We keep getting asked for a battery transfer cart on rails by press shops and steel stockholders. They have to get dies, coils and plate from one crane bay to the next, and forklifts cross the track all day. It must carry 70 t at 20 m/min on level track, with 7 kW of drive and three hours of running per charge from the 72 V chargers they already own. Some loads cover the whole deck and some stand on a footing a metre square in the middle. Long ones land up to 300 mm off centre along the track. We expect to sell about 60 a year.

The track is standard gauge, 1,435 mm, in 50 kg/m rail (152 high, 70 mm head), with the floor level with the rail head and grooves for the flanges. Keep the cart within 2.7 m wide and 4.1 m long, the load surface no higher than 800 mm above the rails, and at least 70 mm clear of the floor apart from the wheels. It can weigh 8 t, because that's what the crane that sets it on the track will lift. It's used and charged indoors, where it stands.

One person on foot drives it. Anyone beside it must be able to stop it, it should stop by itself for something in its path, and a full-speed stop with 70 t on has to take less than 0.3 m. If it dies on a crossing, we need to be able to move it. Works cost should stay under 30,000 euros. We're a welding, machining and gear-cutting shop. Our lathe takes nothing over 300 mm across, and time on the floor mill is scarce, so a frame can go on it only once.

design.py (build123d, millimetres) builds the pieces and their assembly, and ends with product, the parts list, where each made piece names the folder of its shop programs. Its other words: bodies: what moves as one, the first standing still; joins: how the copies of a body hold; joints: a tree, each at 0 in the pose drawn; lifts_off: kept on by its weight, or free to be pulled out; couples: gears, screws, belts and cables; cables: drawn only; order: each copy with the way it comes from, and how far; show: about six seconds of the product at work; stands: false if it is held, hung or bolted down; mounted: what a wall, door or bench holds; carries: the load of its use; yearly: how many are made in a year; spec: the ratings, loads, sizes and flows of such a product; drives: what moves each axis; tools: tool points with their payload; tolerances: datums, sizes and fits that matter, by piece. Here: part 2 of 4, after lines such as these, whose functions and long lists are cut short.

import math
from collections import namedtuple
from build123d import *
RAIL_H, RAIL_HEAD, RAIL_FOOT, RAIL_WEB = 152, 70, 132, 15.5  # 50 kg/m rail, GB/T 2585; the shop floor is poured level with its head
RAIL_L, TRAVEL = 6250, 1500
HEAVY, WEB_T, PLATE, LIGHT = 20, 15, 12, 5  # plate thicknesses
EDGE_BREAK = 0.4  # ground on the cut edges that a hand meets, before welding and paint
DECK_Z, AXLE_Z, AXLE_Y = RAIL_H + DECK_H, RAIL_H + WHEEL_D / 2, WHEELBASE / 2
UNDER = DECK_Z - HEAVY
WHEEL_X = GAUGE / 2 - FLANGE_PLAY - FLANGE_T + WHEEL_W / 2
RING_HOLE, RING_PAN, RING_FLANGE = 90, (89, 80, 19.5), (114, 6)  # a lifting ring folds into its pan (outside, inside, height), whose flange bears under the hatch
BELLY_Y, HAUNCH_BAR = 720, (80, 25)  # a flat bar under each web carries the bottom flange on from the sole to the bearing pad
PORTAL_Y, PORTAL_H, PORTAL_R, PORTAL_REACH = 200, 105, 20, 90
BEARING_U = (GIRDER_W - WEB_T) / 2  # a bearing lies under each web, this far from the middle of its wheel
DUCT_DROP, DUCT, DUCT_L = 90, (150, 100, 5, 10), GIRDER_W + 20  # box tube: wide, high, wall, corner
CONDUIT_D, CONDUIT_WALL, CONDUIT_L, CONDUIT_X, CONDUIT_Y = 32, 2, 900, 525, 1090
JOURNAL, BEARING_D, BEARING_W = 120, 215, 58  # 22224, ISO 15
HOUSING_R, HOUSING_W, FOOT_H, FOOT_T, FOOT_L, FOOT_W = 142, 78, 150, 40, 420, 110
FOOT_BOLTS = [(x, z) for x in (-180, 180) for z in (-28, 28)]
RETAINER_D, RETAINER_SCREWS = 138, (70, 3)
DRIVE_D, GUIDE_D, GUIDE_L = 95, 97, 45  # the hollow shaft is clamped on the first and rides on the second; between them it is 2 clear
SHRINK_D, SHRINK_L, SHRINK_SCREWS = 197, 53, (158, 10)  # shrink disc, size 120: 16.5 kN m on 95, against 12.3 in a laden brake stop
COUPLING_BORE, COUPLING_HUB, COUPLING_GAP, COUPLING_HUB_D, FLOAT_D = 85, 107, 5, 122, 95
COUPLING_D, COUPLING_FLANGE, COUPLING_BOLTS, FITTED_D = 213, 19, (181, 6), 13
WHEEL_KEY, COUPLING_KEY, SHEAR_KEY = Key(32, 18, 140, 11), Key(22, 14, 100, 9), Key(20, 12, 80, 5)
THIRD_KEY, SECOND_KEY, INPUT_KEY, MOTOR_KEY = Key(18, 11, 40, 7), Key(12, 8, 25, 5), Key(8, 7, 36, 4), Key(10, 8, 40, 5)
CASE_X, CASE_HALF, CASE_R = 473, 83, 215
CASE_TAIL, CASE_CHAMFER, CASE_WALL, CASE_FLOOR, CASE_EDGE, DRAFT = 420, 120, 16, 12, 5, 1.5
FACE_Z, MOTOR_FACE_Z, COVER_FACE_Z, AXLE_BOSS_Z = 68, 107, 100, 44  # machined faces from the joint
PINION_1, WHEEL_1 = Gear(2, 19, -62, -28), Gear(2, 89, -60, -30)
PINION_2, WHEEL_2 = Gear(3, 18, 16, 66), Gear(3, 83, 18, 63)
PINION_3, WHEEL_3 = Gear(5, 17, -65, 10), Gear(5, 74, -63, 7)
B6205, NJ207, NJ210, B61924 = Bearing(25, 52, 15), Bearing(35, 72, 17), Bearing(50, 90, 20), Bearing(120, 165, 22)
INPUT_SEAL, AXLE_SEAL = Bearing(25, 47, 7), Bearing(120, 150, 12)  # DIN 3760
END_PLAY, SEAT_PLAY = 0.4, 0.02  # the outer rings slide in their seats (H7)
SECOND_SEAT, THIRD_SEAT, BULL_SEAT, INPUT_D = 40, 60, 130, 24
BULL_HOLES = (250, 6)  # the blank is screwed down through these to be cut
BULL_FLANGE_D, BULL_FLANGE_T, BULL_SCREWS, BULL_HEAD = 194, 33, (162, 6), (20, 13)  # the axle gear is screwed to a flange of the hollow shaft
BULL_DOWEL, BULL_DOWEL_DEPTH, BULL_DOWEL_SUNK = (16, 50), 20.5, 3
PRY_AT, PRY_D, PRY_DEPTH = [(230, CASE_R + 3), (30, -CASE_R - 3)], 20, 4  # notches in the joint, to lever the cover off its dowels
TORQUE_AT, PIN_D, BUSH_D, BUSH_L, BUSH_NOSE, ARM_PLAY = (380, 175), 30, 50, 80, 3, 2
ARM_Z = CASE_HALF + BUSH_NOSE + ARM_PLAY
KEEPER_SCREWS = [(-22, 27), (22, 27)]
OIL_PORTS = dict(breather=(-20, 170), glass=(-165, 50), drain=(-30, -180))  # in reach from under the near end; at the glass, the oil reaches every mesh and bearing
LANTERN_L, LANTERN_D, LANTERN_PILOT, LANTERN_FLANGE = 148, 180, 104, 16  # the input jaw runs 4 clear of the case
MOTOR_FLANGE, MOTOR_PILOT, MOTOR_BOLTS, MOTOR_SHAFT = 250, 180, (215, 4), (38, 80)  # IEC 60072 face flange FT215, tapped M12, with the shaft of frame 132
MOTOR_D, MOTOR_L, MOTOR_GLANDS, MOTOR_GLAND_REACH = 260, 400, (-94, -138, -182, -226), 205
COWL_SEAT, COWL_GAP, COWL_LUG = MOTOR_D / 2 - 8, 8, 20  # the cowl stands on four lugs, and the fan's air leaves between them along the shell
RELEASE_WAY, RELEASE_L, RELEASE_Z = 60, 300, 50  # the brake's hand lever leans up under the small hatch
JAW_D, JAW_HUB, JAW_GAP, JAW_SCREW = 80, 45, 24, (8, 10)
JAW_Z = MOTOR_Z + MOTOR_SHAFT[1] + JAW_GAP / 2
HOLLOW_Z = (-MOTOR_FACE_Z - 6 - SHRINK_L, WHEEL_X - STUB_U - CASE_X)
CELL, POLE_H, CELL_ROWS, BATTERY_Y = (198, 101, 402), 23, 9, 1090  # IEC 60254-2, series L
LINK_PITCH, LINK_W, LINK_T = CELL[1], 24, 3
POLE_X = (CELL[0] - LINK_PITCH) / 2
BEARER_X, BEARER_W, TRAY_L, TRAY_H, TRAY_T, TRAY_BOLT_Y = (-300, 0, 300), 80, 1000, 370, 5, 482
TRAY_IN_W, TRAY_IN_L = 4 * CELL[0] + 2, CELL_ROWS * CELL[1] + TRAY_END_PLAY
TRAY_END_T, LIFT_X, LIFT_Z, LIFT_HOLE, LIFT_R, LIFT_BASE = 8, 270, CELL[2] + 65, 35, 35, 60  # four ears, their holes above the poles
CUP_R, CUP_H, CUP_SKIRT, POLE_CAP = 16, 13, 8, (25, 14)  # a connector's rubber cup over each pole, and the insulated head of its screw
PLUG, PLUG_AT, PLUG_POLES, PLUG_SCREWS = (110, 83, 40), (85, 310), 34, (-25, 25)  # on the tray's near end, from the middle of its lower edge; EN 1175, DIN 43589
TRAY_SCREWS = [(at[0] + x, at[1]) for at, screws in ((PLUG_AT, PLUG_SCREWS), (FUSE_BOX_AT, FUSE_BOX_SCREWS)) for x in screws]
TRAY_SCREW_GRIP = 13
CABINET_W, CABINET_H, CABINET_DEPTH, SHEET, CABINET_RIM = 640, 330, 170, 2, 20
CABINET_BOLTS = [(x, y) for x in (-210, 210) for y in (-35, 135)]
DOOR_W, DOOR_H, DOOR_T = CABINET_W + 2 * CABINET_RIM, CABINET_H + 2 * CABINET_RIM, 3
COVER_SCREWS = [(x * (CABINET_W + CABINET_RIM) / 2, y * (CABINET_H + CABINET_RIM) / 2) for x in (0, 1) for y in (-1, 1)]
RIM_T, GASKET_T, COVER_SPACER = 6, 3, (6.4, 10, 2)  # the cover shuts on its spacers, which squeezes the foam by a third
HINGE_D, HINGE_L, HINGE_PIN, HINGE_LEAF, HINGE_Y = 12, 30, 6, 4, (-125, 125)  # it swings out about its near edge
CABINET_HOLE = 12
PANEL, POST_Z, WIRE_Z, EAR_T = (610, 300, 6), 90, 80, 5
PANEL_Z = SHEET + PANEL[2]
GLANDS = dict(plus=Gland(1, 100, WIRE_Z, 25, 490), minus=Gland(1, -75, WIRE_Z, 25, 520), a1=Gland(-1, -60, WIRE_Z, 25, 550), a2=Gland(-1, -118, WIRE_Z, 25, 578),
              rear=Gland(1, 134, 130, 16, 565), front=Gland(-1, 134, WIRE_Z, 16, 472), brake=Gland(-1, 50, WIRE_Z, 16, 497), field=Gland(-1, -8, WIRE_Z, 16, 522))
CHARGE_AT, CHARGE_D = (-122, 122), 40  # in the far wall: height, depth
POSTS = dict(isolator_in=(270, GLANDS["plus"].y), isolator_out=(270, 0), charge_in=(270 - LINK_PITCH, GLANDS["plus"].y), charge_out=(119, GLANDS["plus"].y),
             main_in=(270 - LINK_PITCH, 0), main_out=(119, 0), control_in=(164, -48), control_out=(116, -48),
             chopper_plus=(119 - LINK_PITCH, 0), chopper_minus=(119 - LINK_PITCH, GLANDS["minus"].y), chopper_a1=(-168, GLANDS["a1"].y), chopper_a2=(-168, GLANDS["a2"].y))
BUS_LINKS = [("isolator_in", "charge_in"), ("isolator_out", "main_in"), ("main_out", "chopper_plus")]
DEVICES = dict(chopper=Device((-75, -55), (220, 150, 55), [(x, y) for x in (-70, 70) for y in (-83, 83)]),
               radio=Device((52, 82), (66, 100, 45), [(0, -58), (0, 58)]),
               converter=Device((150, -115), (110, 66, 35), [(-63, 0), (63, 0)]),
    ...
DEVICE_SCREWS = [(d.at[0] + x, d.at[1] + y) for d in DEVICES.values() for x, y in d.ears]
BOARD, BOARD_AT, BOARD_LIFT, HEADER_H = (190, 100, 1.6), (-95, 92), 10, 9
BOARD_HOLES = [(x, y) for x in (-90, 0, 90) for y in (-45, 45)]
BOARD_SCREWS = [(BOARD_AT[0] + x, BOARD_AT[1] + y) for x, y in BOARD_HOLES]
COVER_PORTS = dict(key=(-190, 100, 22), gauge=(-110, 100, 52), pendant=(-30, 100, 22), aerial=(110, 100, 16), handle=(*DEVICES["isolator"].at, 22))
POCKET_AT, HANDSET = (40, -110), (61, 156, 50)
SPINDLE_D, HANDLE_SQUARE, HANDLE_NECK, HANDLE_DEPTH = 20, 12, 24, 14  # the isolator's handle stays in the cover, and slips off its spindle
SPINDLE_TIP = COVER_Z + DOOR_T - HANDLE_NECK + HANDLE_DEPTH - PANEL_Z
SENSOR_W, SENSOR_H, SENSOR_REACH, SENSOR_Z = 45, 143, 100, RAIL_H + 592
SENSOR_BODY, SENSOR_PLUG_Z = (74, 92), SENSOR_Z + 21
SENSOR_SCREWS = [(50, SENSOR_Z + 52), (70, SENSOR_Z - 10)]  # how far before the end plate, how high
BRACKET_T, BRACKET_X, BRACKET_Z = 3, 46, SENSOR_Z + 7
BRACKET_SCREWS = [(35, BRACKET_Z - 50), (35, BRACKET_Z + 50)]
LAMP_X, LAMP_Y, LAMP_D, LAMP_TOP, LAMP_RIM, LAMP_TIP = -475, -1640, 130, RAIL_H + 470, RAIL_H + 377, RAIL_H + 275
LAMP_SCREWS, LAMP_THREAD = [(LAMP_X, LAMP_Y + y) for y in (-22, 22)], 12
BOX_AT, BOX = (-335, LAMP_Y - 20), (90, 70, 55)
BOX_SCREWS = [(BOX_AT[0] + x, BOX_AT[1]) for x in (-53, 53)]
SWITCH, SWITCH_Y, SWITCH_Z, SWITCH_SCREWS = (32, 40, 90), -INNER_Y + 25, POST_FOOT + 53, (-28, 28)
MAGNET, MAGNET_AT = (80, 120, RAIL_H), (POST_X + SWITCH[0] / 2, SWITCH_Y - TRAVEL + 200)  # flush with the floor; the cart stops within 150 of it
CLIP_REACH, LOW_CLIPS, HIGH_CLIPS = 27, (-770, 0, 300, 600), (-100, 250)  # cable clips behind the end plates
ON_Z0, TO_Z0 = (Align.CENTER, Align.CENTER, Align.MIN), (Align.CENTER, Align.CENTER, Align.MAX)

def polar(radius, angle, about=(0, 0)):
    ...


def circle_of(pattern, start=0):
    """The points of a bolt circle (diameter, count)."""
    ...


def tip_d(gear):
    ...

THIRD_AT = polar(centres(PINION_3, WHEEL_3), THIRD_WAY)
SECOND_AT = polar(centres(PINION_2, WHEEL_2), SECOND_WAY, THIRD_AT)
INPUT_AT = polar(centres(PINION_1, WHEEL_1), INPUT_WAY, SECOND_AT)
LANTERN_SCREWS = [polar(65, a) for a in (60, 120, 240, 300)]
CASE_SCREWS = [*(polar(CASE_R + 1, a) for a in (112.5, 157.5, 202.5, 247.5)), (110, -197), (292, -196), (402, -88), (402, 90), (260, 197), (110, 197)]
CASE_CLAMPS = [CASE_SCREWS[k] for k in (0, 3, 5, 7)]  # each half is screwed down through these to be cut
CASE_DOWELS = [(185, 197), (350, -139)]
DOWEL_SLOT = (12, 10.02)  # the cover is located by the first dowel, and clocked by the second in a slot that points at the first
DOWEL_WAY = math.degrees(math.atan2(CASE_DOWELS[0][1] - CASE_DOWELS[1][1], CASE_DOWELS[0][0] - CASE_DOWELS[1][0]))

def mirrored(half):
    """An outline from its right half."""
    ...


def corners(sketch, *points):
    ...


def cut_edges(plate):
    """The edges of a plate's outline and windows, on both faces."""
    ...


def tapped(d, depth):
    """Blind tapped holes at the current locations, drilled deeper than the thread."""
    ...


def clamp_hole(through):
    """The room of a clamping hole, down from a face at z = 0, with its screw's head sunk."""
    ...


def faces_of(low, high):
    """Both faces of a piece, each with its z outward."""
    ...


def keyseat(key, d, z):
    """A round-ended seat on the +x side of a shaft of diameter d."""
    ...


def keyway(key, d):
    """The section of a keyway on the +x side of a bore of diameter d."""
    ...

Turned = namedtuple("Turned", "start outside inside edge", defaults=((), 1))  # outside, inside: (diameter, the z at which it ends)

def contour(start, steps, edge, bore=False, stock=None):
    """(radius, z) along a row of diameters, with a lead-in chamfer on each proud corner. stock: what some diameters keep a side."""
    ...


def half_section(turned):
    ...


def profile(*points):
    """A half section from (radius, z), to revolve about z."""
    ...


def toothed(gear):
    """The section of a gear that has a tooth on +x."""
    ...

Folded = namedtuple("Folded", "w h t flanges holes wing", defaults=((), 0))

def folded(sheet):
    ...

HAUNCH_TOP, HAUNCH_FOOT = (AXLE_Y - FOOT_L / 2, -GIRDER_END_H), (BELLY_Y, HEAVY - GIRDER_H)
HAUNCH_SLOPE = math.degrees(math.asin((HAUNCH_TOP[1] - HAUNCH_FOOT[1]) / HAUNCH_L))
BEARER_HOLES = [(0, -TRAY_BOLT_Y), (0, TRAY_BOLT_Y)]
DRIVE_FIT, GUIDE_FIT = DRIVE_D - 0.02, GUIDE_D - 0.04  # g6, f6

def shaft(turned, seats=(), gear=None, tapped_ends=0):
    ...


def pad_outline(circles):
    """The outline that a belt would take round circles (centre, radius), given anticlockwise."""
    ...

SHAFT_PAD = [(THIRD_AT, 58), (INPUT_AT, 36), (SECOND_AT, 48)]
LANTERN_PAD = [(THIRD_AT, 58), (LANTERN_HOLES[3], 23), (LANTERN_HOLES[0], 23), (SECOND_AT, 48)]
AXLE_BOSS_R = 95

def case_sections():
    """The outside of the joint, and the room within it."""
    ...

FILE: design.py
def case_casting(side, stock=0):
    """One half, from the joint toward side (-1: the motor's). stock lies on the faces that are machined."""
    (outside, room), floor = case_sections(), CASE_HALF - CASE_FLOOR
    level = lambda sketch, z: sketch.moved(Pos(0, 0, side * z))
    with BuildSketch() as axle_boss:
        Circle(AXLE_BOSS_R)
    with BuildPart() as casting:
        add(drafted(level(outside.sketch, -stock), side * (CASE_HALF + stock)))
        fillet(casting.faces().sort_by(Axis.Z)[-1 if side > 0 else 0].edges(), CASE_EDGE)
        add(drafted(level(room.sketch, -stock), side * (floor + stock), 4), mode=Mode.SUBTRACT)
        add(drafted(level(pad_outline(SHAFT_PAD), floor), -side * (floor - FACE_Z + stock)))
        add(drafted(level(axle_boss.sketch, floor), -side * (floor - (AXLE_BOSS_Z if side > 0 else FACE_Z) + stock)))
        if side > 0:
            add(drafted(level(pad_outline(SHAFT_PAD), CASE_HALF), COVER_FACE_Z - CASE_HALF))
        else:
            add(drafted(level(pad_outline(LANTERN_PAD), CASE_HALF - CASE_EDGE), CASE_HALF - CASE_EDGE - MOTOR_FACE_Z - stock))
            add(drafted(level(axle_boss.sketch, CASE_HALF), CASE_HALF - MOTOR_FACE_Z - stock))
    return casting.part


def is_corner(sketch, vertex):
    ways = [e.tangent_at(k) for e in sketch.edges() for k in (0, 1) if (e.position_at(k) - Vector(vertex)).length < 1e-4]
    return ways[0].cross(ways[1]).length > 0.05


def drafted(sketch, height, edge=0):
    """A level sketch drawn up or down with the pattern's draft, its far edge rounded."""
    z = sketch.faces()[0].center().Z
    with BuildPart() as body:
        extrude(sketch, abs(height), taper=DRAFT)
        if edge:
            fillet(body.faces().sort_by(Axis.Z)[-1].edges(), edge)
        if height < 0:
            mirror(about=Plane.XY.offset(z), mode=Mode.REPLACE)
    return body.part


def case_seats(side):
    """(centre, face, [(diameter, depth from the face), ...]) of each stepped bore, cut from the inside."""
    play, deep = END_PLAY * (side > 0), 60
    seat = lambda b: (b.d + SEAT_PLAY, b.w + play)
    blind = lambda b: [seat(b), (b.d - 8, b.w + 2)]
    sealed = lambda b, seal: [seat(b), (seal.d, b.w + seal.w + 1), (seal.bore + 6, deep)]
    return [((0, 0), AXLE_BOSS_Z if side > 0 else FACE_Z, sealed(B61924, AXLE_SEAL)), (THIRD_AT, FACE_Z, blind(NJ210)), (SECOND_AT, FACE_Z, blind(NJ207)),
            (INPUT_AT, FACE_Z, blind(B6205) if side > 0 else sealed(B6205, INPUT_SEAL)), (TORQUE_AT, 0, [(BUSH_D, CASE_HALF + 1)])]


CASE_THREAD, CASE_HEAD_Z, DOWEL_DEPTH, LANTERN_THREAD, PILOT_DEPTH, PLUG_SEAT = 30, 64, 16, 20, 5, 2


def case_half(side):
    inward = lambda at, z: Location((*at, side * z), (0, 90 + 90 * side, 0))
    with BuildPart() as half:
        add(case_casting(side))
        for at, face, steps in case_seats(side):
            with Locations(inward(at, face)):
                for d, depth in steps:
                    Cylinder(d / 2, depth, align=TO_Z0, mode=Mode.SUBTRACT)
                Cone(steps[0][0] / 2, steps[0][0] / 2 + 0.5, 0.5, align=TO_Z0, mode=Mode.SUBTRACT)
        with Locations(*[inward(at, 0) for at in (CASE_DOWELS[:1] if side > 0 else CASE_DOWELS)]):
            Hole(10 / 2, DOWEL_DEPTH)
        with Locations(*[inward(at, 0) for at in CASE_CLAMPS]):
            add(clamp_hole(CASE_HALF), mode=Mode.SUBTRACT)
        if side > 0:
            with Locations(*[inward(at, 0) for at in CASE_SCREWS]):
                tapped(10, CASE_THREAD)
            with Locations(*PRY_AT):
                Cylinder(PRY_D / 2, PRY_DEPTH, align=ON_Z0, mode=Mode.SUBTRACT)
            with BuildSketch():
                with Locations(CASE_DOWELS[1]):
                    SlotOverall(*DOWEL_SLOT, rotation=DOWEL_WAY)
            extrude(amount=DOWEL_DEPTH, mode=Mode.SUBTRACT)
        else:
            with Locations(*[Location((*at, -CASE_HALF), (0, 180, 0)) for at in CASE_SCREWS]):
                CounterBoreHole(11 / 2, 18 / 2, CASE_HALF - CASE_HEAD_Z, CASE_HALF)
            with Locations(*[Location((*at, -CASE_HALF), (0, 180, 0)) for at in OIL_PORTS.values()]):
                CounterBoreHole(16 / 2, 28 / 2, PLUG_SEAT, CASE_FLOOR)  # M16 x 1.5
            with Locations(Location((*INPUT_AT, -MOTOR_FACE_Z), (0, 180, 0))):
                Cylinder(LANTERN_PILOT / 2, PILOT_DEPTH, align=TO_Z0, mode=Mode.SUBTRACT)
                with Locations(*LANTERN_SCREWS):
                    tapped(10, LANTERN_THREAD)
    return half.part


def make_gear_case():
    return case_half(-1)


def make_gear_cover():
    return case_half(1)


def journal(bearing):
    return bearing.bore + (0.02 if bearing in (NJ207, NJ210) else 0.01)  # m5 under rollers, k5 under balls


INPUT_SHAFT = Turned(JAW_Z + JAW_GAP / 2, [(INPUT_D - 0.02, JAW_Z + JAW_GAP / 2 + JAW_HUB), (journal(B6205), -FACE_Z), (31, PINION_1.z0), (tip_d(PINION_1), PINION_1.z1),
                                           (31, FACE_Z), (journal(B6205), FACE_Z + B6205.w)], edge=0.5)
SECOND_SHAFT = Turned(-FACE_Z - NJ207.w, [(journal(NJ207), WHEEL_1.z0 + 0.5), (SECOND_SEAT + 0.06, WHEEL_1.z1), (46, PINION_2.z0), (tip_d(PINION_2), PINION_2.z1),
                                          (44, FACE_Z), (journal(NJ207), FACE_Z + NJ207.w)], edge=0.5)
THIRD_SHAFT = Turned(-FACE_Z - NJ210.w, [(journal(NJ210), -FACE_Z), (60, PINION_3.z0), (tip_d(PINION_3), PINION_3.z1), (70, WHEEL_2.z0),
                                         (THIRD_SEAT + 0.08, WHEEL_2.z1 - 0.5), (journal(NJ210), FACE_Z + NJ210.w)], edge=0.5)
BULL_FIT, FLANGE_Z = BULL_SEAT + 0.02, WHEEL_3.z1 + BULL_FLANGE_T  # m6: it only centres the gear
HOLLOW_SHAFT = Turned(HOLLOW_Z[0], [(journal(B61924), -FACE_Z), (BULL_FIT, WHEEL_3.z1), (BULL_FLANGE_D, FLANGE_Z), (134, AXLE_BOSS_Z), (journal(B61924), HOLLOW_Z[1])],
                      [(DRIVE_D + 0.02, HOLLOW_Z[0] + SHRINK_L + 5), (GUIDE_D, HOLLOW_Z[1])], 0.5)
BULL_SCREW_AT, BULL_DOWEL_AT = circle_of(BULL_SCREWS), circle_of(BULL_SCREWS, 180 / BULL_SCREWS[1])
INPUT_SEATS = [(INPUT_KEY, INPUT_D, INPUT_SHAFT.start + JAW_HUB / 2)]
SECOND_SEATS = [(SECOND_KEY, SECOND_SEAT, (WHEEL_1.z0 + WHEEL_1.z1) / 2)]
THIRD_SEATS = [(THIRD_KEY, THIRD_SEAT, (WHEEL_2.z0 + WHEEL_2.z1) / 2)]
SECOND_SPACER = Turned(-FACE_Z, [(44, WHEEL_1.z0)], [(NJ207.bore + 0.2, WHEEL_1.z0)], 0.3)
THIRD_SPACER = Turned(WHEEL_2.z1, [(64, FACE_Z)], [(NJ210.bore + 0.2, FACE_Z)], 0.3)


def make_input_pinion():
    return shaft(INPUT_SHAFT, INPUT_SEATS, PINION_1)


def make_second_pinion():
    return shaft(SECOND_SHAFT, SECOND_SEATS, PINION_2)


def make_third_pinion():
    return shaft(THIRD_SHAFT, THIRD_SEATS, PINION_3)


def make_hollow_shaft():
    with BuildPart() as hollow:
        revolve(half_section(HOLLOW_SHAFT), Axis.Z)
        with Locations(*BULL_SCREW_AT):
            Hole(12 / 2)
        with Locations(*[(*at, FLANGE_Z) for at in BULL_DOWEL_AT]):
            CounterSinkHole(BULL_DOWEL[0] / 2, BULL_DOWEL[0] / 2 + HOLLOW_SHAFT.edge, counter_sink_angle=90)
    return hollow.part


def gear_blank(gear, bore):
    return Turned(gear.z0, [(tip_d(gear), gear.z1)], [(bore, gear.z1)], 0.5)


def gear_wheel(gear, bore, key=None):
    with BuildPart() as wheel:
        extrude(toothed(gear), gear.z1 - gear.z0, dir=(0, 0, 1))
        revolve(profile((0, gear.z0), *contour(gear.z0, [(bore, gear.z1)], gear_blank(gear, bore).edge, bore=True), (0, gear.z1)), Axis.Z, mode=Mode.SUBTRACT)
        if key:
            extrude(keyway(key, bore).moved(Pos(0, 0, gear.z0)), gear.z1 - gear.z0, mode=Mode.SUBTRACT)
    return wheel.part


def make_first_gear():
    return gear_wheel(WHEEL_1, SECOND_SEAT, SECOND_KEY)


def make_second_gear():
    return gear_wheel(WHEEL_2, THIRD_SEAT, THIRD_KEY)


def make_axle_gear():
    with BuildPart() as gear:
        add(gear_wheel(WHEEL_3, BULL_SEAT))
        with Locations(*faces_of(WHEEL_3.z0, WHEEL_3.z1)):
            with Locations(*circle_of(BULL_HOLES, 30)):
                add(clamp_hole(WHEEL_3.z1 - WHEEL_3.z0), mode=Mode.SUBTRACT)
        with Locations(*[Location((*at, WHEEL_3.z0), (0, 180, 0)) for at in BULL_SCREW_AT]):
            CounterBoreHole(13.5 / 2, BULL_HEAD[0] / 2, BULL_HEAD[1])
        with Locations(*[(*at, WHEEL_3.z1) for at in BULL_DOWEL_AT]):
            Hole(BULL_DOWEL[0] / 2, BULL_DOWEL_DEPTH)
    return gear.part


def make_second_spacer():
    return shaft(SECOND_SPACER)


def make_third_spacer():
    return shaft(THIRD_SPACER)


KEEPER_GROOVE_D, PIN_SHOULDER = PIN_D - 8, -ARM_Z - WEB_T
TORQUE_PIN = Turned(PIN_SHOULDER - 16, [(PIN_D - 0.06, PIN_SHOULDER - LIGHT - 0.5), (KEEPER_GROOVE_D, PIN_SHOULDER), (PIN_D - 0.06, 4 - PIN_SHOULDER)])


def make_torque_pin():
    with BuildPart() as pin:
        revolve(half_section(Turned(TORQUE_PIN.start, TORQUE_PIN.outside[-1:])), Axis.Z)
        with Locations((0, 0, PIN_SHOULDER)):
            Cylinder(PIN_D, LIGHT + 0.5, align=TO_Z0, mode=Mode.SUBTRACT)
            Cylinder(KEEPER_GROOVE_D / 2, LIGHT + 0.5, align=TO_Z0)
    return pin.part


def make_pin_keeper():  # DIN 15058
    with BuildPart() as keeper:
        with BuildSketch():
            with Locations((0, KEEPER_GROOVE_D / 2 + 0.3)):
                RectangleRounded(70, 30, 3, align=(Align.CENTER, Align.MIN))
            with Locations(*KEEPER_SCREWS):
                Circle(9 / 2, mode=Mode.SUBTRACT)
        extrude(amount=LIGHT)
    return keeper.part


LANTERN_BORE, LANTERN_ROOM, LANTERN_SPIGOT, LANTERN_SKIN = 88, 154, 4, 2
LANTERN_BAND, BOLT_SEAT_D, SCREW_SEAT_D = (LANTERN_D - 2, 25), 193, 148  # the band is turned to grip it by
LANTERN_PILOT_FIT, MOTOR_PILOT_FIT = LANTERN_PILOT - 0.05, MOTOR_PILOT + 0.02


def lantern_casting(stock=0):
    """From the motor's face at z = 0 to the case; stock lies on both ends, the rim and the bore."""
    flange, floor = LANTERN_FLANGE + LANTERN_SKIN, LANTERN_L - LANTERN_FLANGE - LANTERN_SKIN
    lean = (LANTERN_L - flange) * math.tan(math.radians(DRAFT))
    wall, room, rim = LANTERN_D / 2, LANTERN_ROOM / 2, MOTOR_FLANGE / 2 + stock
    top, bore, slope = LANTERN_L + LANTERN_SPIGOT * bool(stock) + stock, LANTERN_BORE / 2 - stock, 0.2 * stock
    with BuildSketch(Plane.XZ) as half:
        Polygon((room + lean, -stock), (rim + slope, -stock), (rim, flange), (wall + lean, flange), (wall, top), (bore - slope, top), (bore, floor), (room, floor), align=None)
        fillet(corners(half, (wall + lean, flange), (room, floor)), 3)
    with BuildPart() as casting:
        revolve(half.sketch, Axis.Z)
    return casting.part


def make_lantern():
    with BuildPart() as lantern:
        add(lantern_casting())
        revolve(half_section(Turned(LANTERN_L, [(LANTERN_PILOT_FIT, LANTERN_L + LANTERN_SPIGOT)], [(LANTERN_BORE, LANTERN_L + LANTERN_SPIGOT)], 0)), Axis.Z)
        chamfer(lantern.edges().group_by(Axis.Z)[-1], 0.5)
        for d, z, length in ((BOLT_SEAT_D, LANTERN_FLANGE, 5), (LANTERN_BAND[0], LANTERN_L - LANTERN_BAND[1], LANTERN_BAND[1])):
            add(ring(d, 2 * MOTOR_FLANGE, length).moved(Pos(0, 0, z)), mode=Mode.SUBTRACT)
        Cylinder(SCREW_SEAT_D / 2, LANTERN_L - LANTERN_FLANGE, align=ON_Z0, mode=Mode.SUBTRACT)
        Cylinder(MOTOR_PILOT_FIT / 2, PILOT_DEPTH, align=ON_Z0, mode=Mode.SUBTRACT)
        Cone(MOTOR_PILOT_FIT / 2 + 0.5, MOTOR_PILOT_FIT / 2, 0.5, align=ON_Z0, mode=Mode.SUBTRACT)
        with Locations(*[(x, y, LANTERN_L) for x, y in LANTERN_SCREWS]):
            Hole(11 / 2, LANTERN_FLANGE)
        with Locations(*circle_of(MOTOR_BOLTS, 45)):
            Hole(13.5 / 2)
    return lantern.part


# ================================================================ battery
TRAY = Folded(TRAY_IN_W - 2 * TRAY_T, TRAY_L, TRAY_T, [(a, -TRAY_IN_L / 2 - 15, TRAY_IN_L / 2 + 15, TRAY_H) for a in (0, 180)],
              [(None, x, y, 13.5) for x in BEARER_X for _, y in BEARER_HOLES])


def make_battery_tray():
    with BuildPart() as tray:
        add(folded(TRAY))
        ends, rims = tray.faces().filter_by(Plane.XZ), tray.faces().group_by(Axis.Z)[-1]
        chamfer([edge for edge in (ends + rims).edges().filter_by(GeomType.LINE) if edge.length > 2 * TRAY_T], EDGE_BREAK)
    return tray.part


def make_tray_end():
    top = TRAY_H - TRAY_T
    with BuildPart() as end:
        with BuildSketch() as outline:
            Rectangle(TRAY_IN_W, top, align=(Align.CENTER, Align.MIN))
            chamfer(outline.vertices().group_by(Axis.Y)[0], 2 * TRAY_T)  # drains
            with Locations((-LIFT_X, LIFT_Z), (LIFT_X, LIFT_Z)):
                Polygon(*mirrored([(LIFT_BASE, top - LIFT_Z), (LIFT_R, 0)]), align=None)
                Circle(LIFT_R)
                Circle(LIFT_HOLE / 2, mode=Mode.SUBTRACT)  # for a shackle
        extrude(amount=TRAY_END_T)
        with Locations(*TRAY_SCREWS):
            Hole(6 / 2)
    return end.part


def make_link():
    with BuildPart() as link:
        with BuildSketch():
            SlotCenterToCenter(LINK_PITCH, LINK_W)
            with GridLocations(LINK_PITCH, 0, 2, 1):
                Circle(12 / 2, mode=Mode.SUBTRACT)
        extrude(amount=LINK_T)
    return link.part


# ================================================================ cabinet and end fittings
FLAT_W, FLAT_H = CABINET_W - 4 * SHEET, CABINET_H - 4 * SHEET
CABINET = Folded(FLAT_W, FLAT_H, SHEET, [(a, 0.5 - e / 2, e / 2 - 0.5, CABINET_DEPTH) for a, e in ((0, FLAT_H), (180, FLAT_H), (90, FLAT_W), (270, FLAT_W))],
                 [*((None, x, y, CABINET_HOLE) for x, y in CABINET_BOLTS), *((90 - 90 * g.end, g.end * g.y, g.z, g.thread + 0.5) for g in GLANDS.values()),
                  (0, *CHARGE_AT, CHARGE_D + 0.5)], SHEET)
POCKET = Folded(HANDSET[0] + 1, 70, SHEET, [(0, -34.5, 35, HANDSET[2] + 4), (180, -35, 34.5, HANDSET[2] + 4), (270, -HANDSET[0] / 2, HANDSET[0] / 2, HANDSET[2] + 4)])
HOOD_L, HOOD_H = SENSOR_REACH - 7 - 2 * SHEET, SENSOR_H - 4 * SHEET
HOOD_Y = SENSOR_REACH - 2 * SHEET - HOOD_L / 2
HOOD = Folded(HOOD_L, HOOD_H, SHEET, [(90, -HOOD_L / 2 + 1, HOOD_L / 2, SENSOR_W - 0.5), (270, -HOOD_L / 2, HOOD_L / 2 - 1, SENSOR_W - 0.5),
                                      (0, 1 - HOOD_H / 2, HOOD_H / 2 - SENSOR_BODY[1] - 1, SENSOR_W - 0.5)],
              [(None, y - HOOD_Y, z - SENSOR_Z, 4.5) for y, z in SENSOR_SCREWS])
BRACKET_W = BRACKET_X + SENSOR_W / 2 - BRACKET_T
BRACKET_MID = BRACKET_X - BRACKET_W / 2
BRACKET = Folded(BRACKET_W, SENSOR_H, BRACKET_T, [(180, -SENSOR_H / 2, SENSOR_H / 2, SENSOR_REACH - 14)],
                 [*((None, x - BRACKET_MID, z - BRACKET_Z, 6.6) for x, z in BRACKET_SCREWS), (None, -BRACKET_MID, SENSOR_PLUG_Z - BRACKET_Z, 14),
                  *((180, BRACKET_Z - z, y, 4.5) for y, z in SENSOR_SCREWS)])


def make_cabinet():  # its four corner seams are welded shut
    return folded(CABINET)


def rim_plate(thickness, screw_d, opening=True):
    with BuildPart() as plate:
        with BuildSketch():
            RectangleRounded(DOOR_W, DOOR_H, 8)
            if opening:
                RectangleRounded(CABINET_W - 6 * SHEET, CABINET_H - 6 * SHEET, 4, mode=Mode.SUBTRACT)
            with Locations(*COVER_SCREWS):
                Circle(screw_d / 2, mode=Mode.SUBTRACT)
        extrude(amount=thickness)
    return plate.part


def make_cabinet_rim():
    with BuildPart() as rim:
        add(rim_plate(RIM_T, 6))
        chamfer(cut_edges(rim), EDGE_BREAK)
    return rim.part


def make_cabinet_gasket():
    return rim_plate(GASKET_T, COVER_SPACER[1] + 1)


def make_cabinet_cover():
    with BuildPart() as cover:
        add(rim_plate(DOOR_T, 6.6, opening=False))
        chamfer(cut_edges(cover), EDGE_BREAK)
        for x, y, d in COVER_PORTS.values():
            with Locations((x, y)):
                Hole((d + 0.5) / 2)
    return cover.part


def make_handset_pocket():
    return folded(POCKET)


def make_mounting_panel():
    with BuildPart() as panel:
        with BuildSketch():
            RectangleRounded(*PANEL[:2], 5)
        extrude(amount=PANEL[2])
        for holes, d in ((CABINET_BOLTS, CABINET_HOLE), (DEVICE_SCREWS, 5), (BOARD_SCREWS, 3)):
            with Locations(*holes):
                Hole(d / 2)
    return panel.part


def make_relay_board():
    with BuildPart() as board:
        Box(*BOARD, align=ON_Z0)
        with Locations(*BOARD_HOLES):
            Hole(3.2 / 2)
    return board.part


def make_sensor_hood():
    return folded(HOOD)


def make_sensor_bracket():
    return folded(BRACKET)


# ================================================================ bought parts
def make_rail():
    foot, web, head = RAIL_FOOT / 2, RAIL_WEB / 2, RAIL_HEAD / 2
    half = [(foot, 0), (foot, 11), (web, 27), (web, RAIL_H - 42), (head, RAIL_H - 34), (head, RAIL_H)]
    with BuildPart() as rail:
        with BuildSketch(Plane.XZ) as section:
            Polygon(*mirrored(half), align=None)
            fillet(corners(section, *mirrored([half[2], half[3], half[5]])), 13)
        extrude(amount=RAIL_L / 2, both=True)
    return rail.part


def hexagon(across, height, z=0):
    """A hexagon with its corners on x, and the height to extrude it by."""
    with BuildSketch(Plane.XY.offset(z)) as section:
        RegularPolygon(across / 2, 6, major_radius=False)
    return section.sketch, height


HEX = {4: (7, 2.8, 3.2), 8: (13, 5.3, 6.8), 10: (16, 6.4, 8.4), 12: (18, 7.5, 10.8), 24: (36, 15, 21.5)}  # across flats, head, nut


def hex_bolt(d, length):
    with BuildPart() as bolt:
        extrude(*hexagon(*HEX[d][:2]))
        Cylinder(d / 2, length, align=TO_Z0)
    return bolt.part


def hex_nut(d, across, height):
    with BuildPart() as nut:
        extrude(*hexagon(across, height))
        Hole(d / 2)
    return nut.part


def nylon_nut(d, collar):
    across, _, height = HEX[d]
    with BuildPart() as nut:
        extrude(*hexagon(across, height))
        Cylinder(0.47 * across, height + collar, align=ON_Z0)
        Hole(d / 2)
    return nut.part


def set_screw(d, length):
    with BuildPart() as screw:
        Cylinder(d / 2, length, align=TO_Z0)
        extrude(*hexagon(d / 2, -d / 2), mode=Mode.SUBTRACT)
    return screw.part


def socket_screw(d, length, head_d, head_h, key):
    with BuildPart() as screw:
        Cylinder(head_d / 2, head_h, align=ON_Z0)
        chamfer(screw.edges().sort_by(Axis.Z)[-1], d / 10)
        Cylinder(d / 2, length, align=TO_Z0)
        extrude(*hexagon(key, -head_h * 0.55, head_h), mode=Mode.SUBTRACT)
    return screw.part


def make_hatch_screw():
    with BuildPart() as screw:
        revolve(profile((0, -40), (6, -40), (6, -7.44), (13.44, 0), (0, 0)), Axis.Z)
        extrude(*hexagon(8, -5), mode=Mode.SUBTRACT)
    return screw.part


def ring(bore, d, width):
    with BuildPart() as piece:
        Cylinder(d / 2, width, align=ON_Z0)
        Hole(bore / 2)
    return piece.part


def make_lifting_ring():
    """Folded down in its pan; the hatch's underside is at z = 0."""
    (outer, inner, top), (flange, floor) = RING_PAN, RING_FLANGE
    with BuildPart() as lifting:
        revolve(profile((0, -floor), (flange / 2, -floor), (flange / 2, 0), (outer / 2, 0), (outer / 2, top), (inner / 2, top), (inner / 2, 0), (0, 0)), Axis.Z)
        with Locations((24, 0, 0)):
            Box(24, 20, 17, align=ON_Z0)  # the staple that it turns in
        with Locations((0, 0, 8)):
            Torus(24, 6.5)
    return lifting.part


def parallel_key(key):
    """Along z, from the floor of its seat toward +x."""
    with BuildPart() as piece:
        with BuildSketch(Plane.YZ):
            SlotOverall(key.l, key.w, rotation=90)
        extrude(amount=key.h)
    return piece.part


def race_radii(bearing):
    depth = (bearing.d - bearing.bore) / 2
    return bearing.bore / 2 + 0.27 * depth, bearing.d / 2 - 0.25 * depth


ROLLER_L = 0.66  # of a bearing's width


def inner_ring(bearing, ribs=0):
    """Its ribs guide the rollers along the axis; the first lies at z = 0."""
    race, rib = 2 * race_radii(bearing)[0], (1 - ROLLER_L) / 2 * bearing.w - 0.05
    steps = [(race + 4, rib)] * (ribs > 0) + ([(race, bearing.w - rib), (race + 4, bearing.w)] if ribs > 1 else [(race, bearing.w)])
    with BuildPart() as piece:
        revolve(half_section(Turned(0, steps, [(bearing.bore, bearing.w)], bearing.w / 25)), Axis.Z)
    return piece.part


def outer_ring(bearing, rows=1):
    inner, outer = race_radii(bearing)
    roller = (outer - inner) / 2 + 0.2
    with BuildPart() as piece:
        revolve(half_section(Turned(0, [(bearing.d, bearing.w)], [(2 * outer, bearing.w)], bearing.w / 25)), Axis.Z)
        with Locations((0, 0, bearing.w / 2)):
            Cylinder(outer + 0.5, bearing.w / 10)
            Cylinder(inner + 0.05, bearing.w / 10, mode=Mode.SUBTRACT)
        with Locations(*[(0, 0, bearing.w * (k + 0.5) / rows) for k in range(rows)]):
            with PolarLocations(inner + roller + 0.1, min(int(2.4 * (inner + roller) / roller), 18)):
                Cylinder(roller, ROLLER_L * bearing.w / rows)
    return piece.part


def lip_seal(seal):
    lip, case, w = seal.bore / 2, (seal.d + 0.2) / 2, seal.w  # with its press allowance
    with BuildPart() as piece:
        revolve(profile((lip, 0.2 * w), (lip + 2, 0.2 * w), (lip + 3, 0.75 * w), (case - 2.5, 0.75 * w), (case - 2.5, 0), (case - 0.8, 0), (case, 0.8),
                        (case, w - 0.8), (case - 0.8, w), (lip + 1.5, w), (lip, 0.45 * w)), Axis.Z)
    return piece.part


def make_nipple():  # DIN 71412 C, its head toward +x
    with BuildPart() as nipple:
        Cylinder(4, 6, align=TO_Z0)
        extrude(*hexagon(11, 14))
        revolve(profile((0, 0), (2.4, 0), (2.4, 10), (3.25, 11.5), (2, 14), (0, 14)).moved(Location((0, 0, 9), (0, 90, 0))), Axis((0, 0, 9), (1, 0, 0)))
    return nipple.part


def make_shrink_disc():
    """As tightened, when its bore has closed by the play between hollow shaft and axle. Its screws' heads stand toward -z."""
    bore = journal(B61924) - (HOLLOW_SHAFT.inside[0][0] - DRIVE_FIT)
    with BuildPart() as disc:
        revolve(half_section(Turned(0, [(180, 6), (SHRINK_D, SHRINK_L)], [(bore, SHRINK_L)])), Axis.Z)
        with BuildSketch():
            with PolarLocations(SHRINK_SCREWS[0] / 2, SHRINK_SCREWS[1]):
                RegularPolygon(HEX[12][0] / 2, 6, major_radius=False)
        extrude(amount=-HEX[12][1])
    return disc.part


def coupling_teeth(play):
    with BuildSketch() as teeth:
        Polygon(*[polar(r + play, k * 9 + a * (1 + play / 2)) for k in range(40) for r, a in ((63, -3), (69, -1.3), (69, 1.3), (63, 3))], align=None)
    return teeth.sketch


def make_coupling_hub():
    with BuildPart() as hub:
        revolve(half_section(Turned(COUPLING_GAP, [(COUPLING_HUB_D, COUPLING_GAP + COUPLING_HUB)], [(COUPLING_BORE, COUPLING_GAP + COUPLING_HUB)])), Axis.Z)
        with BuildSketch(Plane.XY.offset(25)):
            add(coupling_teeth(0))
            Circle(58, mode=Mode.SUBTRACT)
        extrude(amount=16)
        extrude(keyway(COUPLING_KEY, COUPLING_BORE), 2 * COUPLING_HUB, mode=Mode.SUBTRACT)
    return hub.part


def make_coupling_sleeve():
    with BuildPart() as sleeve:
        revolve(half_section(Turned(0, [(COUPLING_D, COUPLING_FLANGE), (152, 60)], [(COUPLING_HUB_D + 1.6, 60)])), Axis.Z)
        extrude(coupling_teeth(0.1), 48, mode=Mode.SUBTRACT)
        with Locations(*circle_of(COUPLING_BOLTS)):
            Hole(FITTED_D / 2)
    return sleeve.part

def make_rigid_hub():
    end = COUPLING_GAP + COUPLING_HUB
    with BuildPart() as hub:
        revolve(half_section(Turned(0, [(COUPLING_D, COUPLING_FLANGE), (COUPLING_HUB_D, end)], [(COUPLING_BORE, end)])), Axis.Z)
        extrude(keyway(COUPLING_KEY, COUPLING_BORE), end, mode=Mode.SUBTRACT)
        with Locations(*circle_of(COUPLING_BOLTS)):
            Hole(FITTED_D / 2)
    return hub.part


FITTED_L, FITTED_SHANK = 55, 33


def make_fitted_bolt():  # DIN 609 M12
    with BuildPart() as bolt:
        add(hex_bolt(12, FITTED_L))
        Cylinder(FITTED_D / 2, FITTED_SHANK, align=TO_Z0)
    return bolt.part


def sectors(inner, outer, width, *middles):
    with BuildSketch() as claws:
        for a in middles:
            Polygon(polar(inner, a - width / 2), polar(2 * outer, a - width / 2), polar(2 * outer, a + width / 2), polar(inner, a + width / 2), align=None)
        Circle(outer, mode=Mode.INTERSECT)
    return claws.sketch


def over_key(radius):
    """On the line of a jaw hub's set screw, looking outward."""
    return Location((radius, 0, JAW_HUB / 2), (0, 90, 0))


def jaw_hub(bore, key, first_claw):
    """Its claws stand from z = 0 toward -z."""
    with BuildPart() as hub:
        revolve(half_section(Turned(0, [(JAW_D, JAW_HUB)], [(bore, JAW_HUB)], 0.5)), Axis.Z)
        extrude(sectors(26, JAW_D / 2 - 1, 22.5, *range(first_claw, 360, 90)), 3 - JAW_GAP)
        extrude(keyway(key, bore), JAW_HUB, mode=Mode.SUBTRACT)
        with Locations(over_key(JAW_D / 2)):
            Hole(JAW_SCREW[0] / 2, (JAW_D - bore) / 2)
    return hub.part


def make_jaw_spider():
    with BuildPart() as spider:
        extrude(sectors(20, JAW_D / 2 - 1, 22.5, *(22.5 + k * 45 for k in range(8))), JAW_GAP / 2 - 0.5, both=True)
        Cylinder(25, JAW_GAP - 1)
        Hole(19)
    return spider.part


def make_motor_stator():
    """Flange face at z = 0, body toward -z, terminal box on +x."""
    shell, tail = MOTOR_D / 2, -MOTOR_L
    with BuildPart() as stator:
        revolve(profile((22.55, 0), (40, 0), (40, 4), (MOTOR_PILOT / 2, 4), (MOTOR_PILOT / 2, 0), (MOTOR_FLANGE / 2, 0), (MOTOR_FLANGE / 2, -22), (shell, -30), (shell, tail + 20),
                        (COWL_SEAT, tail + 20), (COWL_SEAT, tail), (17.55, tail), (17.55, tail + 22), (112, tail + 22),
                        (112, -260), (77, -250), (77, -80), (112, -70), (112, -26), (22.55, -26)), Axis.Z)
        with Locations((shell - 15, 0, (MOTOR_GLANDS[0] + MOTOR_GLANDS[-1]) / 2)):
            Box(65, 110, 190, align=(Align.MIN, Align.CENTER, Align.CENTER))
        with Locations(*[Location((MOTOR_GLAND_REACH, 0, z), (0, 90, 0)) for z in MOTOR_GLANDS]):
            Cylinder(13, 26, align=TO_Z0)
        with Locations((0, 0, -320)):
            with PolarLocations(shell - 6, 4, 45):
                Box(18, 70, 70)  # brush covers
        with Locations(*circle_of(MOTOR_BOLTS, 45)):
            Hole(12 / 2, 20)
    return stator.part


BRAKE_DISC_T, BRAKE_PLATE_T, BRAKE_COIL_L, BRAKE_D, BRAKE_POSTS, BRAKE_AIR = 13, 11, 48, 190, (170, 4), 0.2
BRAKE_PLATE_Z = BRAKE_DISC_T + 2 * BRAKE_AIR
FAN_Z, FAN_L = BRAKE_PLATE_Z + BRAKE_PLATE_T + BRAKE_COIL_L + 14, 26
MOTOR_SEAT = (MOTOR_KEY, MOTOR_SHAFT[0], MOTOR_SHAFT[1] - JAW_HUB / 2)


def make_motor_rotor():
    end = -MOTOR_L - FAN_Z - FAN_L
    with BuildPart() as rotor:
        revolve(half_section(Turned(end, [(30, -MOTOR_L), (35, -360), (100, -290), (130, -255), (150, -75), (130, -40), (54, -26.2), (45, 0), MOTOR_SHAFT])), Axis.Z)
        extrude(keyseat(*MOTOR_SEAT), MOTOR_KEY.h, mode=Mode.SUBTRACT)
    return rotor.part


def brake_spline(play):
    with BuildSketch() as teeth:
        Polygon(*[polar(r + play, k * 22.5 + a) for k in range(16) for r, a in ((29, -7), (34, -4), (34, 4), (29, 7))], align=None)
    return teeth.sketch


def make_brake_hub():
    with BuildPart() as hub:
        extrude(brake_spline(0).moved(Pos(0, 0, 1)), 22)
        Hole(30 / 2)
    return hub.part


def make_brake_disc():
    with BuildPart() as disc:
        Cylinder(150 / 2, BRAKE_DISC_T, align=ON_Z0)
        extrude(brake_spline(0.05), BRAKE_DISC_T, mode=Mode.SUBTRACT)
    return disc.part


def make_brake_plate():
    with BuildPart() as plate:
        add(ring(76, BRAKE_D, BRAKE_PLATE_T))
        with Locations(*circle_of(BRAKE_POSTS, 45)):
            Hole(14.1 / 2)
    return plate.part


def make_brake_coil():
    """The coil housing on its four posts; z = 0 is the motor's tail."""
    face = BRAKE_PLATE_Z + BRAKE_PLATE_T
    with BuildPart() as coil:
        revolve(half_section(Turned(face, [(BRAKE_D, face + BRAKE_COIL_L)], [(60, face + BRAKE_COIL_L)], 2)), Axis.Z)
        with Locations(*circle_of(BRAKE_POSTS, 45)):
            Cylinder(14 / 2, face + BRAKE_COIL_L + 7, align=ON_Z0)
    return coil.part


def make_brake_lever():
    """A yoke on two pivots in the coil housing, and its handle along +x."""
    rim = BRAKE_D / 2
    with BuildPart() as lever:
        with BuildSketch():
            Circle(rim + 11)
            Circle(rim + 3, mode=Mode.SUBTRACT)
            with Locations((-10, 0)):
                Rectangle(2 * BRAKE_D, 2 * BRAKE_D, align=(Align.MIN, Align.CENTER), mode=Mode.INTERSECT)
        extrude(amount=10, both=True)
        with Locations(*[Location((0, side * rim, 0), (-90 * side, 0, 0)) for side in (-1, 1)]):
            Cylinder(6, 8, align=ON_Z0)
        with Locations(Location((RELEASE_L, 0, 0), (0, 90, 0))):
            Cylinder(7, RELEASE_L - rim - 7, align=TO_Z0)
            Cylinder(13, 80, align=TO_Z0)
    return lever.part


def make_motor_fan():
    with BuildPart() as fan:
        Cylinder(100, 3, align=ON_Z0)
        Cylinder(24, FAN_L, align=ON_Z0)
        with PolarLocations(70, 9):
            Box(58, 3, FAN_L, align=ON_Z0)
        Hole(30 / 2)
    return fan.part


def make_motor_cowl():
    inner, top = MOTOR_D / 2 + COWL_GAP, FAN_Z + FAN_L + 10
    with BuildPart() as cowl:
        revolve(profile((inner, -20), (inner + 1.5, -20), (inner + 1.5, top - 10), (inner - 10, top + 1.5), (0, top + 1.5), (0, top), (inner - 10.6, top), (inner, top - 10.6)), Axis.Z)
        with BuildSketch():
            with PolarLocations(MOTOR_D / 2, 4, 45):
                Rectangle(2 * COWL_LUG, COWL_LUG)
            Circle(inner + 1, mode=Mode.INTERSECT)
            Circle(COWL_SEAT, mode=Mode.SUBTRACT)
        extrude(amount=-COWL_LUG)
        with Locations((0, 0, top)):
            with PolarLocations(68, 18):
                Box(64, 8, 6, mode=Mode.SUBTRACT)
        with Locations(Rot(0, 0, RELEASE_WAY) * Pos(inner, 0, RELEASE_Z)):
            Box(20, 18, 40, mode=Mode.SUBTRACT)  # for the hand lever
    return cowl.part


def make_torque_bush():
    with BuildPart() as bush:
        revolve(half_section(Turned(-BUSH_L, [(BUSH_D + 0.08, 0), (PIN_D + 7, BUSH_NOSE)], [(PIN_D, BUSH_NOSE)], 0.5)), Axis.Z)
    return bush.part


def oil_plug(rise):
    with BuildPart() as plug:
        Cylinder(8, 10, align=TO_Z0)
        Cylinder(11, 2, align=ON_Z0)
        extrude(*hexagon(19, 7))
        Cylinder(8, rise, align=ON_Z0)
    return plug.part


def make_cell():
    with BuildPart() as cell:
        with BuildSketch():
            RectangleRounded(*CELL[:2], 6)
        extrude(amount=CELL[2])
        fillet(cell.edges().group_by(Axis.Z)[0], 5)
        with Locations((0, 0, CELL[2])):
            Cylinder(17, 14, align=ON_Z0)  # safety valve
        with Locations(*[(x, 0, CELL[2] + POLE_H) for x in (-POLE_X, POLE_X)]):
            Cylinder(13, POLE_H, align=TO_Z0)
            Hole(10 / 2, 21)
    return cell.part


LUG_L, LEAD_Z = 50, 5


def pole_cups(*centres):
    """Rubber cups that shroud poles whose tops lie at z = 0, each with a copper eye in its floor."""
    with BuildPart() as cups:
        with Locations(*[(*at, -CUP_SKIRT) for at in centres]):
            Cylinder(CUP_R, CUP_SKIRT + CUP_H, align=ON_Z0)
            Cylinder(13.5, CUP_SKIRT, align=ON_Z0, mode=Mode.SUBTRACT)
            Hole(11 / 2)
        with Locations(*[(*at, LINK_T) for at in centres]):
            Cylinder(POLE_CAP[0] / 2 + 0.2, CUP_H, align=ON_Z0, mode=Mode.SUBTRACT)
    return cups.part


def make_cell_connector():
    with BuildPart() as connector:
        add(pole_cups((-LINK_PITCH / 2, 0), (LINK_PITCH / 2, 0)))
        with Locations(Location((0, 0, LEAD_Z), (0, 90, 0))):
            Cylinder(7, LINK_PITCH - 2 * CUP_R + 4)
    return connector.part


def make_lug():
    with BuildPart() as lug:
        add(pole_cups((0, 0)))
        with Locations(Location((0, 2 - CUP_R, LEAD_Z), (90, 0, 0))):
            Cylinder(7, LUG_L + 2 - CUP_R, align=ON_Z0)
    return lug.part


def make_pole_screw():
    """Its head is moulded over."""
    with BuildPart() as screw:
        Cylinder(POLE_CAP[0] / 2, POLE_CAP[1] - 6, align=ON_Z0)
        extrude(*hexagon(19, POLE_CAP[1]))
        Cylinder(10 / 2, 20, align=TO_Z0)
    return screw.part


def tray_unit(size, screws):
    """A closed housing that two sunk screws hold on the tray's end, at z = 0."""
    with BuildPart() as unit:
        Box(*size, align=ON_Z0)
        fillet(unit.edges().filter_by(Axis.X), 6)
        with Locations(*[(x, 0, size[2]) for x in screws]):
            CounterBoreHole(6.6 / 2, 11 / 2, size[2] - TRAY_SCREW_GRIP)
    return unit.part


PLUG_NOSE, PLUG_GRIP = (22, 66, 26), 0.06  # the grip of its sprung contacts is drawn on the nose


def make_battery_socket():
    """Its mouth is toward +x."""
    with BuildPart() as socket:
        add(tray_unit(PLUG, PLUG_SCREWS))
        with Locations((PLUG[0] / 2, 0, PLUG[2] / 2)):
            Box(*PLUG_NOSE, align=(Align.MAX, Align.CENTER, Align.CENTER), mode=Mode.SUBTRACT)
    return socket.part


def make_battery_plug():
    """From the socket's mouth toward +x, with a bow to pull it by."""
    with BuildPart() as plug:
        Box(PLUG[0], PLUG[1], PLUG[2] - 4, align=(Align.MIN, Align.CENTER, Align.CENTER))
        fillet(plug.edges().filter_by(Axis.X), 6)
        Box(PLUG_NOSE[0], *(size + PLUG_GRIP for size in PLUG_NOSE[1:]), align=(Align.MAX, Align.CENTER, Align.CENTER))
        with BuildSketch(Plane.XY):
            with Locations((PLUG[0] / 2, PLUG[1] / 2)):
                RectangleRounded(PLUG[0] - 6, 76, 12)
                with Locations((0, 14)):
                    RectangleRounded(PLUG[0] - 26, 28, 6, mode=Mode.SUBTRACT)
        extrude(amount=7, both=True)
    return plug.part


def device_posts(name):
    at = DEVICES[name].at
    return {post: (x - at[0], y - at[1]) for post, (x, y) in POSTS.items() if post.startswith(name)}


def device(name):
    """A unit of switchgear with its fixing ears and terminal posts; z = 0 is the panel."""
    _, (w, h, depth), ears = DEVICES[name]
    bolted = [post for pair in BUS_LINKS for post in pair]
    with BuildPart() as unit:
        with BuildSketch():
            RectangleRounded(w, h, 4)
        extrude(amount=depth)
        if name == "chopper":
            with Locations((0, -10, depth)):
                with GridLocations(0, 14, 1, 8):
                    Box(130, 7, 16, mode=Mode.SUBTRACT)  # cooling fins
        if name == "isolator":
            Cylinder(SPINDLE_D / 2, SPINDLE_TIP - 2 * HANDLE_DEPTH, align=ON_Z0)
            with Locations((0, 0, SPINDLE_TIP)):
                Box(HANDLE_SQUARE, HANDLE_SQUARE, 2 * HANDLE_DEPTH, align=TO_Z0)
        with Locations(*ears):
            Box(18, 18, EAR_T, align=ON_Z0)
            Cylinder(5.5 / 2, EAR_T, align=ON_Z0, mode=Mode.SUBTRACT)
        for post, (x, y) in device_posts(name).items():
            with Locations((x, y, POST_Z - PANEL_Z)):
                Box(22, 22, POST_Z - PANEL_Z - depth, align=TO_Z0)
                if post in bolted:
                    Hole(10 / 2, 21)
    return unit.part


def make_isolator_handle():
    with BuildPart() as handle:
        Cylinder(24, 18, align=ON_Z0)
        Box(64, 14, 32, align=ON_Z0)
        Cylinder(COVER_PORTS["handle"][2] / 2, HANDLE_NECK, align=TO_Z0)
        with Locations((0, 0, -HANDLE_NECK)):
            Box(HANDLE_SQUARE + 1, HANDLE_SQUARE + 1, HANDLE_DEPTH + 2, align=ON_Z0, mode=Mode.SUBTRACT)
    return handle.part


def hinge_half(side):
    """Along z: the lower knuckle (-1), whose leaf lies on the rim's edge, or the upper (1), on the cover's. The edges lie toward +x."""
    y, thickness = (-DOOR_T / 2, DOOR_T) if side > 0 else (COVER_SPACER[2] + RIM_T / 2, RIM_T)
    with BuildPart() as half:
        with BuildSketch():
            Circle(HINGE_D / 2)
            with Locations((0, y)):
                Rectangle(HINGE_D / 2 + HINGE_LEAF, thickness, align=(Align.MIN, Align.CENTER))
            Circle((HINGE_PIN + 0.2 * (side > 0)) / 2, mode=Mode.SUBTRACT)
        extrude(amount=side * HINGE_L)
    return half.part


PORT_DEPTH = 45


def panel_unit(neck, *head):
    """A round unit that goes through a panel at z = 0; head: (radius, z) of what stands before it."""
    with BuildPart() as unit:
        revolve(profile((0, -PORT_DEPTH), (neck / 2 - 1, -PORT_DEPTH), (neck / 2 - 1, -20), (neck / 2, -20), (neck / 2, 0), *head), Axis.Z)
    return unit.part


def make_stop_button():
    return panel_unit(22, (15, 0), (15, 10), (9, 10), (9, 18), (20, 18), (20, 26), (14, 32), (0, 32))


def make_key_switch():
    with BuildPart() as switch:
        add(panel_unit(22, (15, 0), (15, 9), (10, 14), (0, 14)))
        Box(2.5, 20, 34, align=ON_Z0)
    return switch.part


def gland(thread, across, bore):
    with BuildPart() as piece:
        revolve(profile((0, -8), (thread / 2, -8), (thread / 2, 0), (across * 0.45, 0), (across * 0.45, 6), (across * 0.55, 7), (across * 0.55, 20), (across * 0.4, 25), (0, 25)), Axis.Z)
        extrude(*hexagon(across, 3.5))
        Hole(bore / 2)
    return piece.part


def make_conduit_bush():
    """It goes into the conduit toward -z."""
    with BuildPart() as bush:
        revolve(half_section(Turned(-12, [(CONDUIT_D - 2 * CONDUIT_WALL + 0.6, 0), (CONDUIT_D - 1, 3)], [(23, 3)])), Axis.Z)
    return bush.part


def edge_trim(length):
    """Along x; it grips the edge of a duct's floor, which lies on y = 0 and ends at z = 0."""
    wall = DUCT[2]
    with BuildPart() as trim:
        with BuildSketch(Plane.YZ):
            with Locations((wall / 2, -9)):
                RectangleRounded(wall + 5, 12, 2, align=(Align.CENTER, Align.MIN))
                Rectangle(wall - 0.6, 9, align=(Align.CENTER, Align.MIN), mode=Mode.SUBTRACT)
        extrude(amount=length / 2, both=True)
    return trim.part


def make_cable_clip():
    """The cable runs along z; the foot lies toward -x."""
    with BuildPart() as clip:
        with BuildSketch():
            Circle(9)
            Rectangle(CLIP_REACH, 2, align=(Align.MAX, Align.CENTER))
            with Locations((-CLIP_REACH, 0)):
                Rectangle(2, 24, align=(Align.MIN, Align.CENTER))
            Circle(7, mode=Mode.SUBTRACT)
        extrude(amount=10, both=True)
    return clip.part


def make_handset():
    with BuildPart() as handset:
        with BuildSketch():
            RectangleRounded(*HANDSET[:2], 8)
        extrude(amount=HANDSET[2] - 4)
        with Locations((0, 10, 0)):
            with GridLocations(26, 22, 2, 3):
                Cylinder(8, HANDSET[2], align=ON_Z0)
        with Locations((0, 60, 0)):
            Cylinder(14, HANDSET[2] + 8, align=ON_Z0)  # its stop button
    return handset.part


def make_sensor():
    """Its own x is the cart's; it looks toward -y, and its plug is at the origin's height."""
    length, height = SENSOR_BODY
    front, top = 1 - SENSOR_REACH, SENSOR_Z + HOOD_H / 2 - SENSOR_PLUG_Z
    with BuildPart() as sensor:
        with Locations((-SENSOR_W / 2, front, top)):
            Box(SENSOR_W - SHEET, length, height, align=(Align.MIN, Align.MIN, Align.MAX))
        with Locations(*[Location((-1, front, top - height * k), (90, 0, 0)) for k in (0.28, 0.7)]):
            Cylinder(14, 2, align=TO_Z0, mode=Mode.SUBTRACT)  # lenses
        with Locations(Location((0, front + length, 0), (-90, 0, 0))):
            Cylinder(6, 15, align=ON_Z0)
        with Locations(*[Location((0, -y, z - SENSOR_PLUG_Z), (0, 90, 0)) for y, z in SENSOR_SCREWS]):
            Hole(4.5 / 2)
    return sensor.part


def make_lamp_base():
    rim, drop = LAMP_D / 2, LAMP_RIM - LAMP_TOP
    with BuildPart() as base:
        with BuildSketch(Plane.XZ):
            with BuildLine():
                Polyline((33, drop + 48), (33, 0), (7, 0), (7, 12), (0, 12), (0, drop), (rim, drop), (rim, drop + 6))
                RadiusArc((rim, drop + 6), (33, drop + 48), -60)
            make_face()
        revolve(axis=Axis.Z)
        with Locations(*[(x - LAMP_X, y - LAMP_Y) for x, y in LAMP_SCREWS]):
            Hole(5 / 2, LAMP_THREAD)
    return base.part


def make_lamp_lens():
    collar, drop = LAMP_D / 2 - 4, LAMP_TIP - LAMP_RIM
    with BuildPart() as lens:
        with BuildSketch(Plane.XZ) as half:
            Polygon((0, 0), (0, drop), (38, drop), (46, -16), (collar, -16), (collar, 0), align=None)
            fillet(corners(half, (38, drop)), 30)
        revolve(axis=Axis.Z)
    return lens.part


BOX_STUB = 18
BOX_PORTS = dict(sensor=(1, -20, 42), switch=(1, 20, 18), right_stop=(1, 20, 42), lamp=(-1, 20, 42), left_stop=(-1, -20, 42))  # side, y, z


def make_junction_box():
    with BuildPart() as box:
        with BuildSketch():
            RectangleRounded(*BOX[:2], 6)
        extrude(amount=BOX[2])
        with Locations(*[(x - BOX_AT[0], 0) for x, _ in BOX_SCREWS]):
            Box(18, 18, EAR_T, align=ON_Z0)
            Cylinder(5.5 / 2, EAR_T, align=ON_Z0, mode=Mode.SUBTRACT)
        with Locations(*[Location((side * BOX[0] / 2, y, z), (0, side * 90, 0)) for side, y, z in BOX_PORTS.values()], (0, 0, BOX[2])):
            Cylinder(8, BOX_STUB, align=ON_Z0)
    return box.part


def make_travel_switch():
    """Its back is at x = 0; it senses magnets that lie in the floor."""
    with BuildPart() as switch:
        Box(*SWITCH, align=(Align.MIN, Align.CENTER, Align.CENTER))
        fillet(switch.edges().filter_by(Axis.Z).group_by(Axis.X)[-1], 5)
        with Locations((SWITCH[0] / 2, 0, -SWITCH[2] / 2)):
            Cylinder(13, 16, align=TO_Z0)
        with Locations((SWITCH[0] / 2, 0, SWITCH[2] / 2)):
            Hole(16 / 2, 10)
        with Locations(*[Location((SWITCH[0], 0, z), (0, 90, 0)) for z in SWITCH_SCREWS]):
            CounterBoreHole(5.5 / 2, 9.5 / 2, 2)
    return switch.part


def make_limit_magnet():
    with BuildPart() as magnet:
        Box(*MAGNET, align=ON_Z0)
        fillet(magnet.edges().filter_by(Axis.Z), 10)
    return magnet.part


# ================================================================ places
ALONG = Plane.YZ.location  # own x along the track, y up, z to the right
ACROSS = Plane.XZ.location  # own x to the right, y up, z toward the near end
FLIP, HALF_TURN = Rot(0, 180, 0), Rot(0, 0, 180)
SIDES = ENDS = [Location(), HALF_TURN]  # right and left; near and far


def along(x, y, z, thickness=0):
    return Pos(x - thickness / 2, y, z) * ALONG


def across(x, y, z, thickness=0):
    return Pos(x, y + thickness / 2, z) * ACROSS


def up(z):
    return Pos(0, 0, z)


def spin(angle):
    return Rot(0, 0, angle)


def on_seat(key, d, z):
    return Pos(d / 2 - key.sunk, 0, z)


def meshed(wheel, wheel_turn, way, pinion):
    """How a pinion that lies in direction way from its wheel must stand to mesh."""
    return (way + 180 + 180 / pinion.teeth - (wheel_turn - way) * wheel.teeth / pinion.teeth) % (360 / pinion.teeth)


UNITS = [Pos(0, y, 0) * side * along(WHEEL_X, 0, AXLE_Z) for y in (-AXLE_Y, AXLE_Y) for side in SIDES]  # near right, near left, far right, far left
PORTALS = [Pos(0, y + d) * side * Pos(WHEEL_X) for side in SIDES for y in (-AXLE_Y, AXLE_Y) for d in (-PORTAL_Y, PORTAL_Y)]
HAUNCHES = [side * Pos(WHEEL_X + u) * end * along(0, BELLY_Y, UNDER + HAUNCH_FOOT[1]) * spin(HAUNCH_SLOPE) for side in SIDES for u in (-BEARING_U, BEARING_U) for end in ENDS]
HOUSINGS = [unit * up(u) for unit in UNITS for u in (-BEARING_U, BEARING_U)]  # inner, outer
WHEEL_SIDES = [h * (FLIP if k % 2 else Location()) for k, h in enumerate(HOUSINGS)]  # z toward the wheel
SEAL_CAPS = [h * up(HOUSING_W / 2) for h in (*WHEEL_SIDES, WHEEL_SIDES[0] * FLIP, WHEEL_SIDES[2] * FLIP)]
BLIND = (1, 3, 4, 5, 6, 7)  # the housings in which an axle ends
BLIND_CAPS = [WHEEL_SIDES[k] * FLIP * up(HOUSING_W / 2) for k in BLIND]
RETAINERS = [WHEEL_SIDES[k] * FLIP * up(BEARING_W / 2) for k in BLIND]
RETAINER_HOLES = [r * Pos(x, y, PLATE) for r in RETAINERS for x, y in circle_of(RETAINER_SCREWS)]
FEET = [h * Pos(0, FOOT_H) * Rot(-90, 0, 0) for h in HOUSINGS]  # z up from the foot's face
FOOT_HOLES = [foot * Pos(x, z, -FOOT_T) * FLIP for foot in FEET for x, z in FOOT_BOLTS]
CASE = along(CASE_X, -AXLE_Y, AXLE_Z)
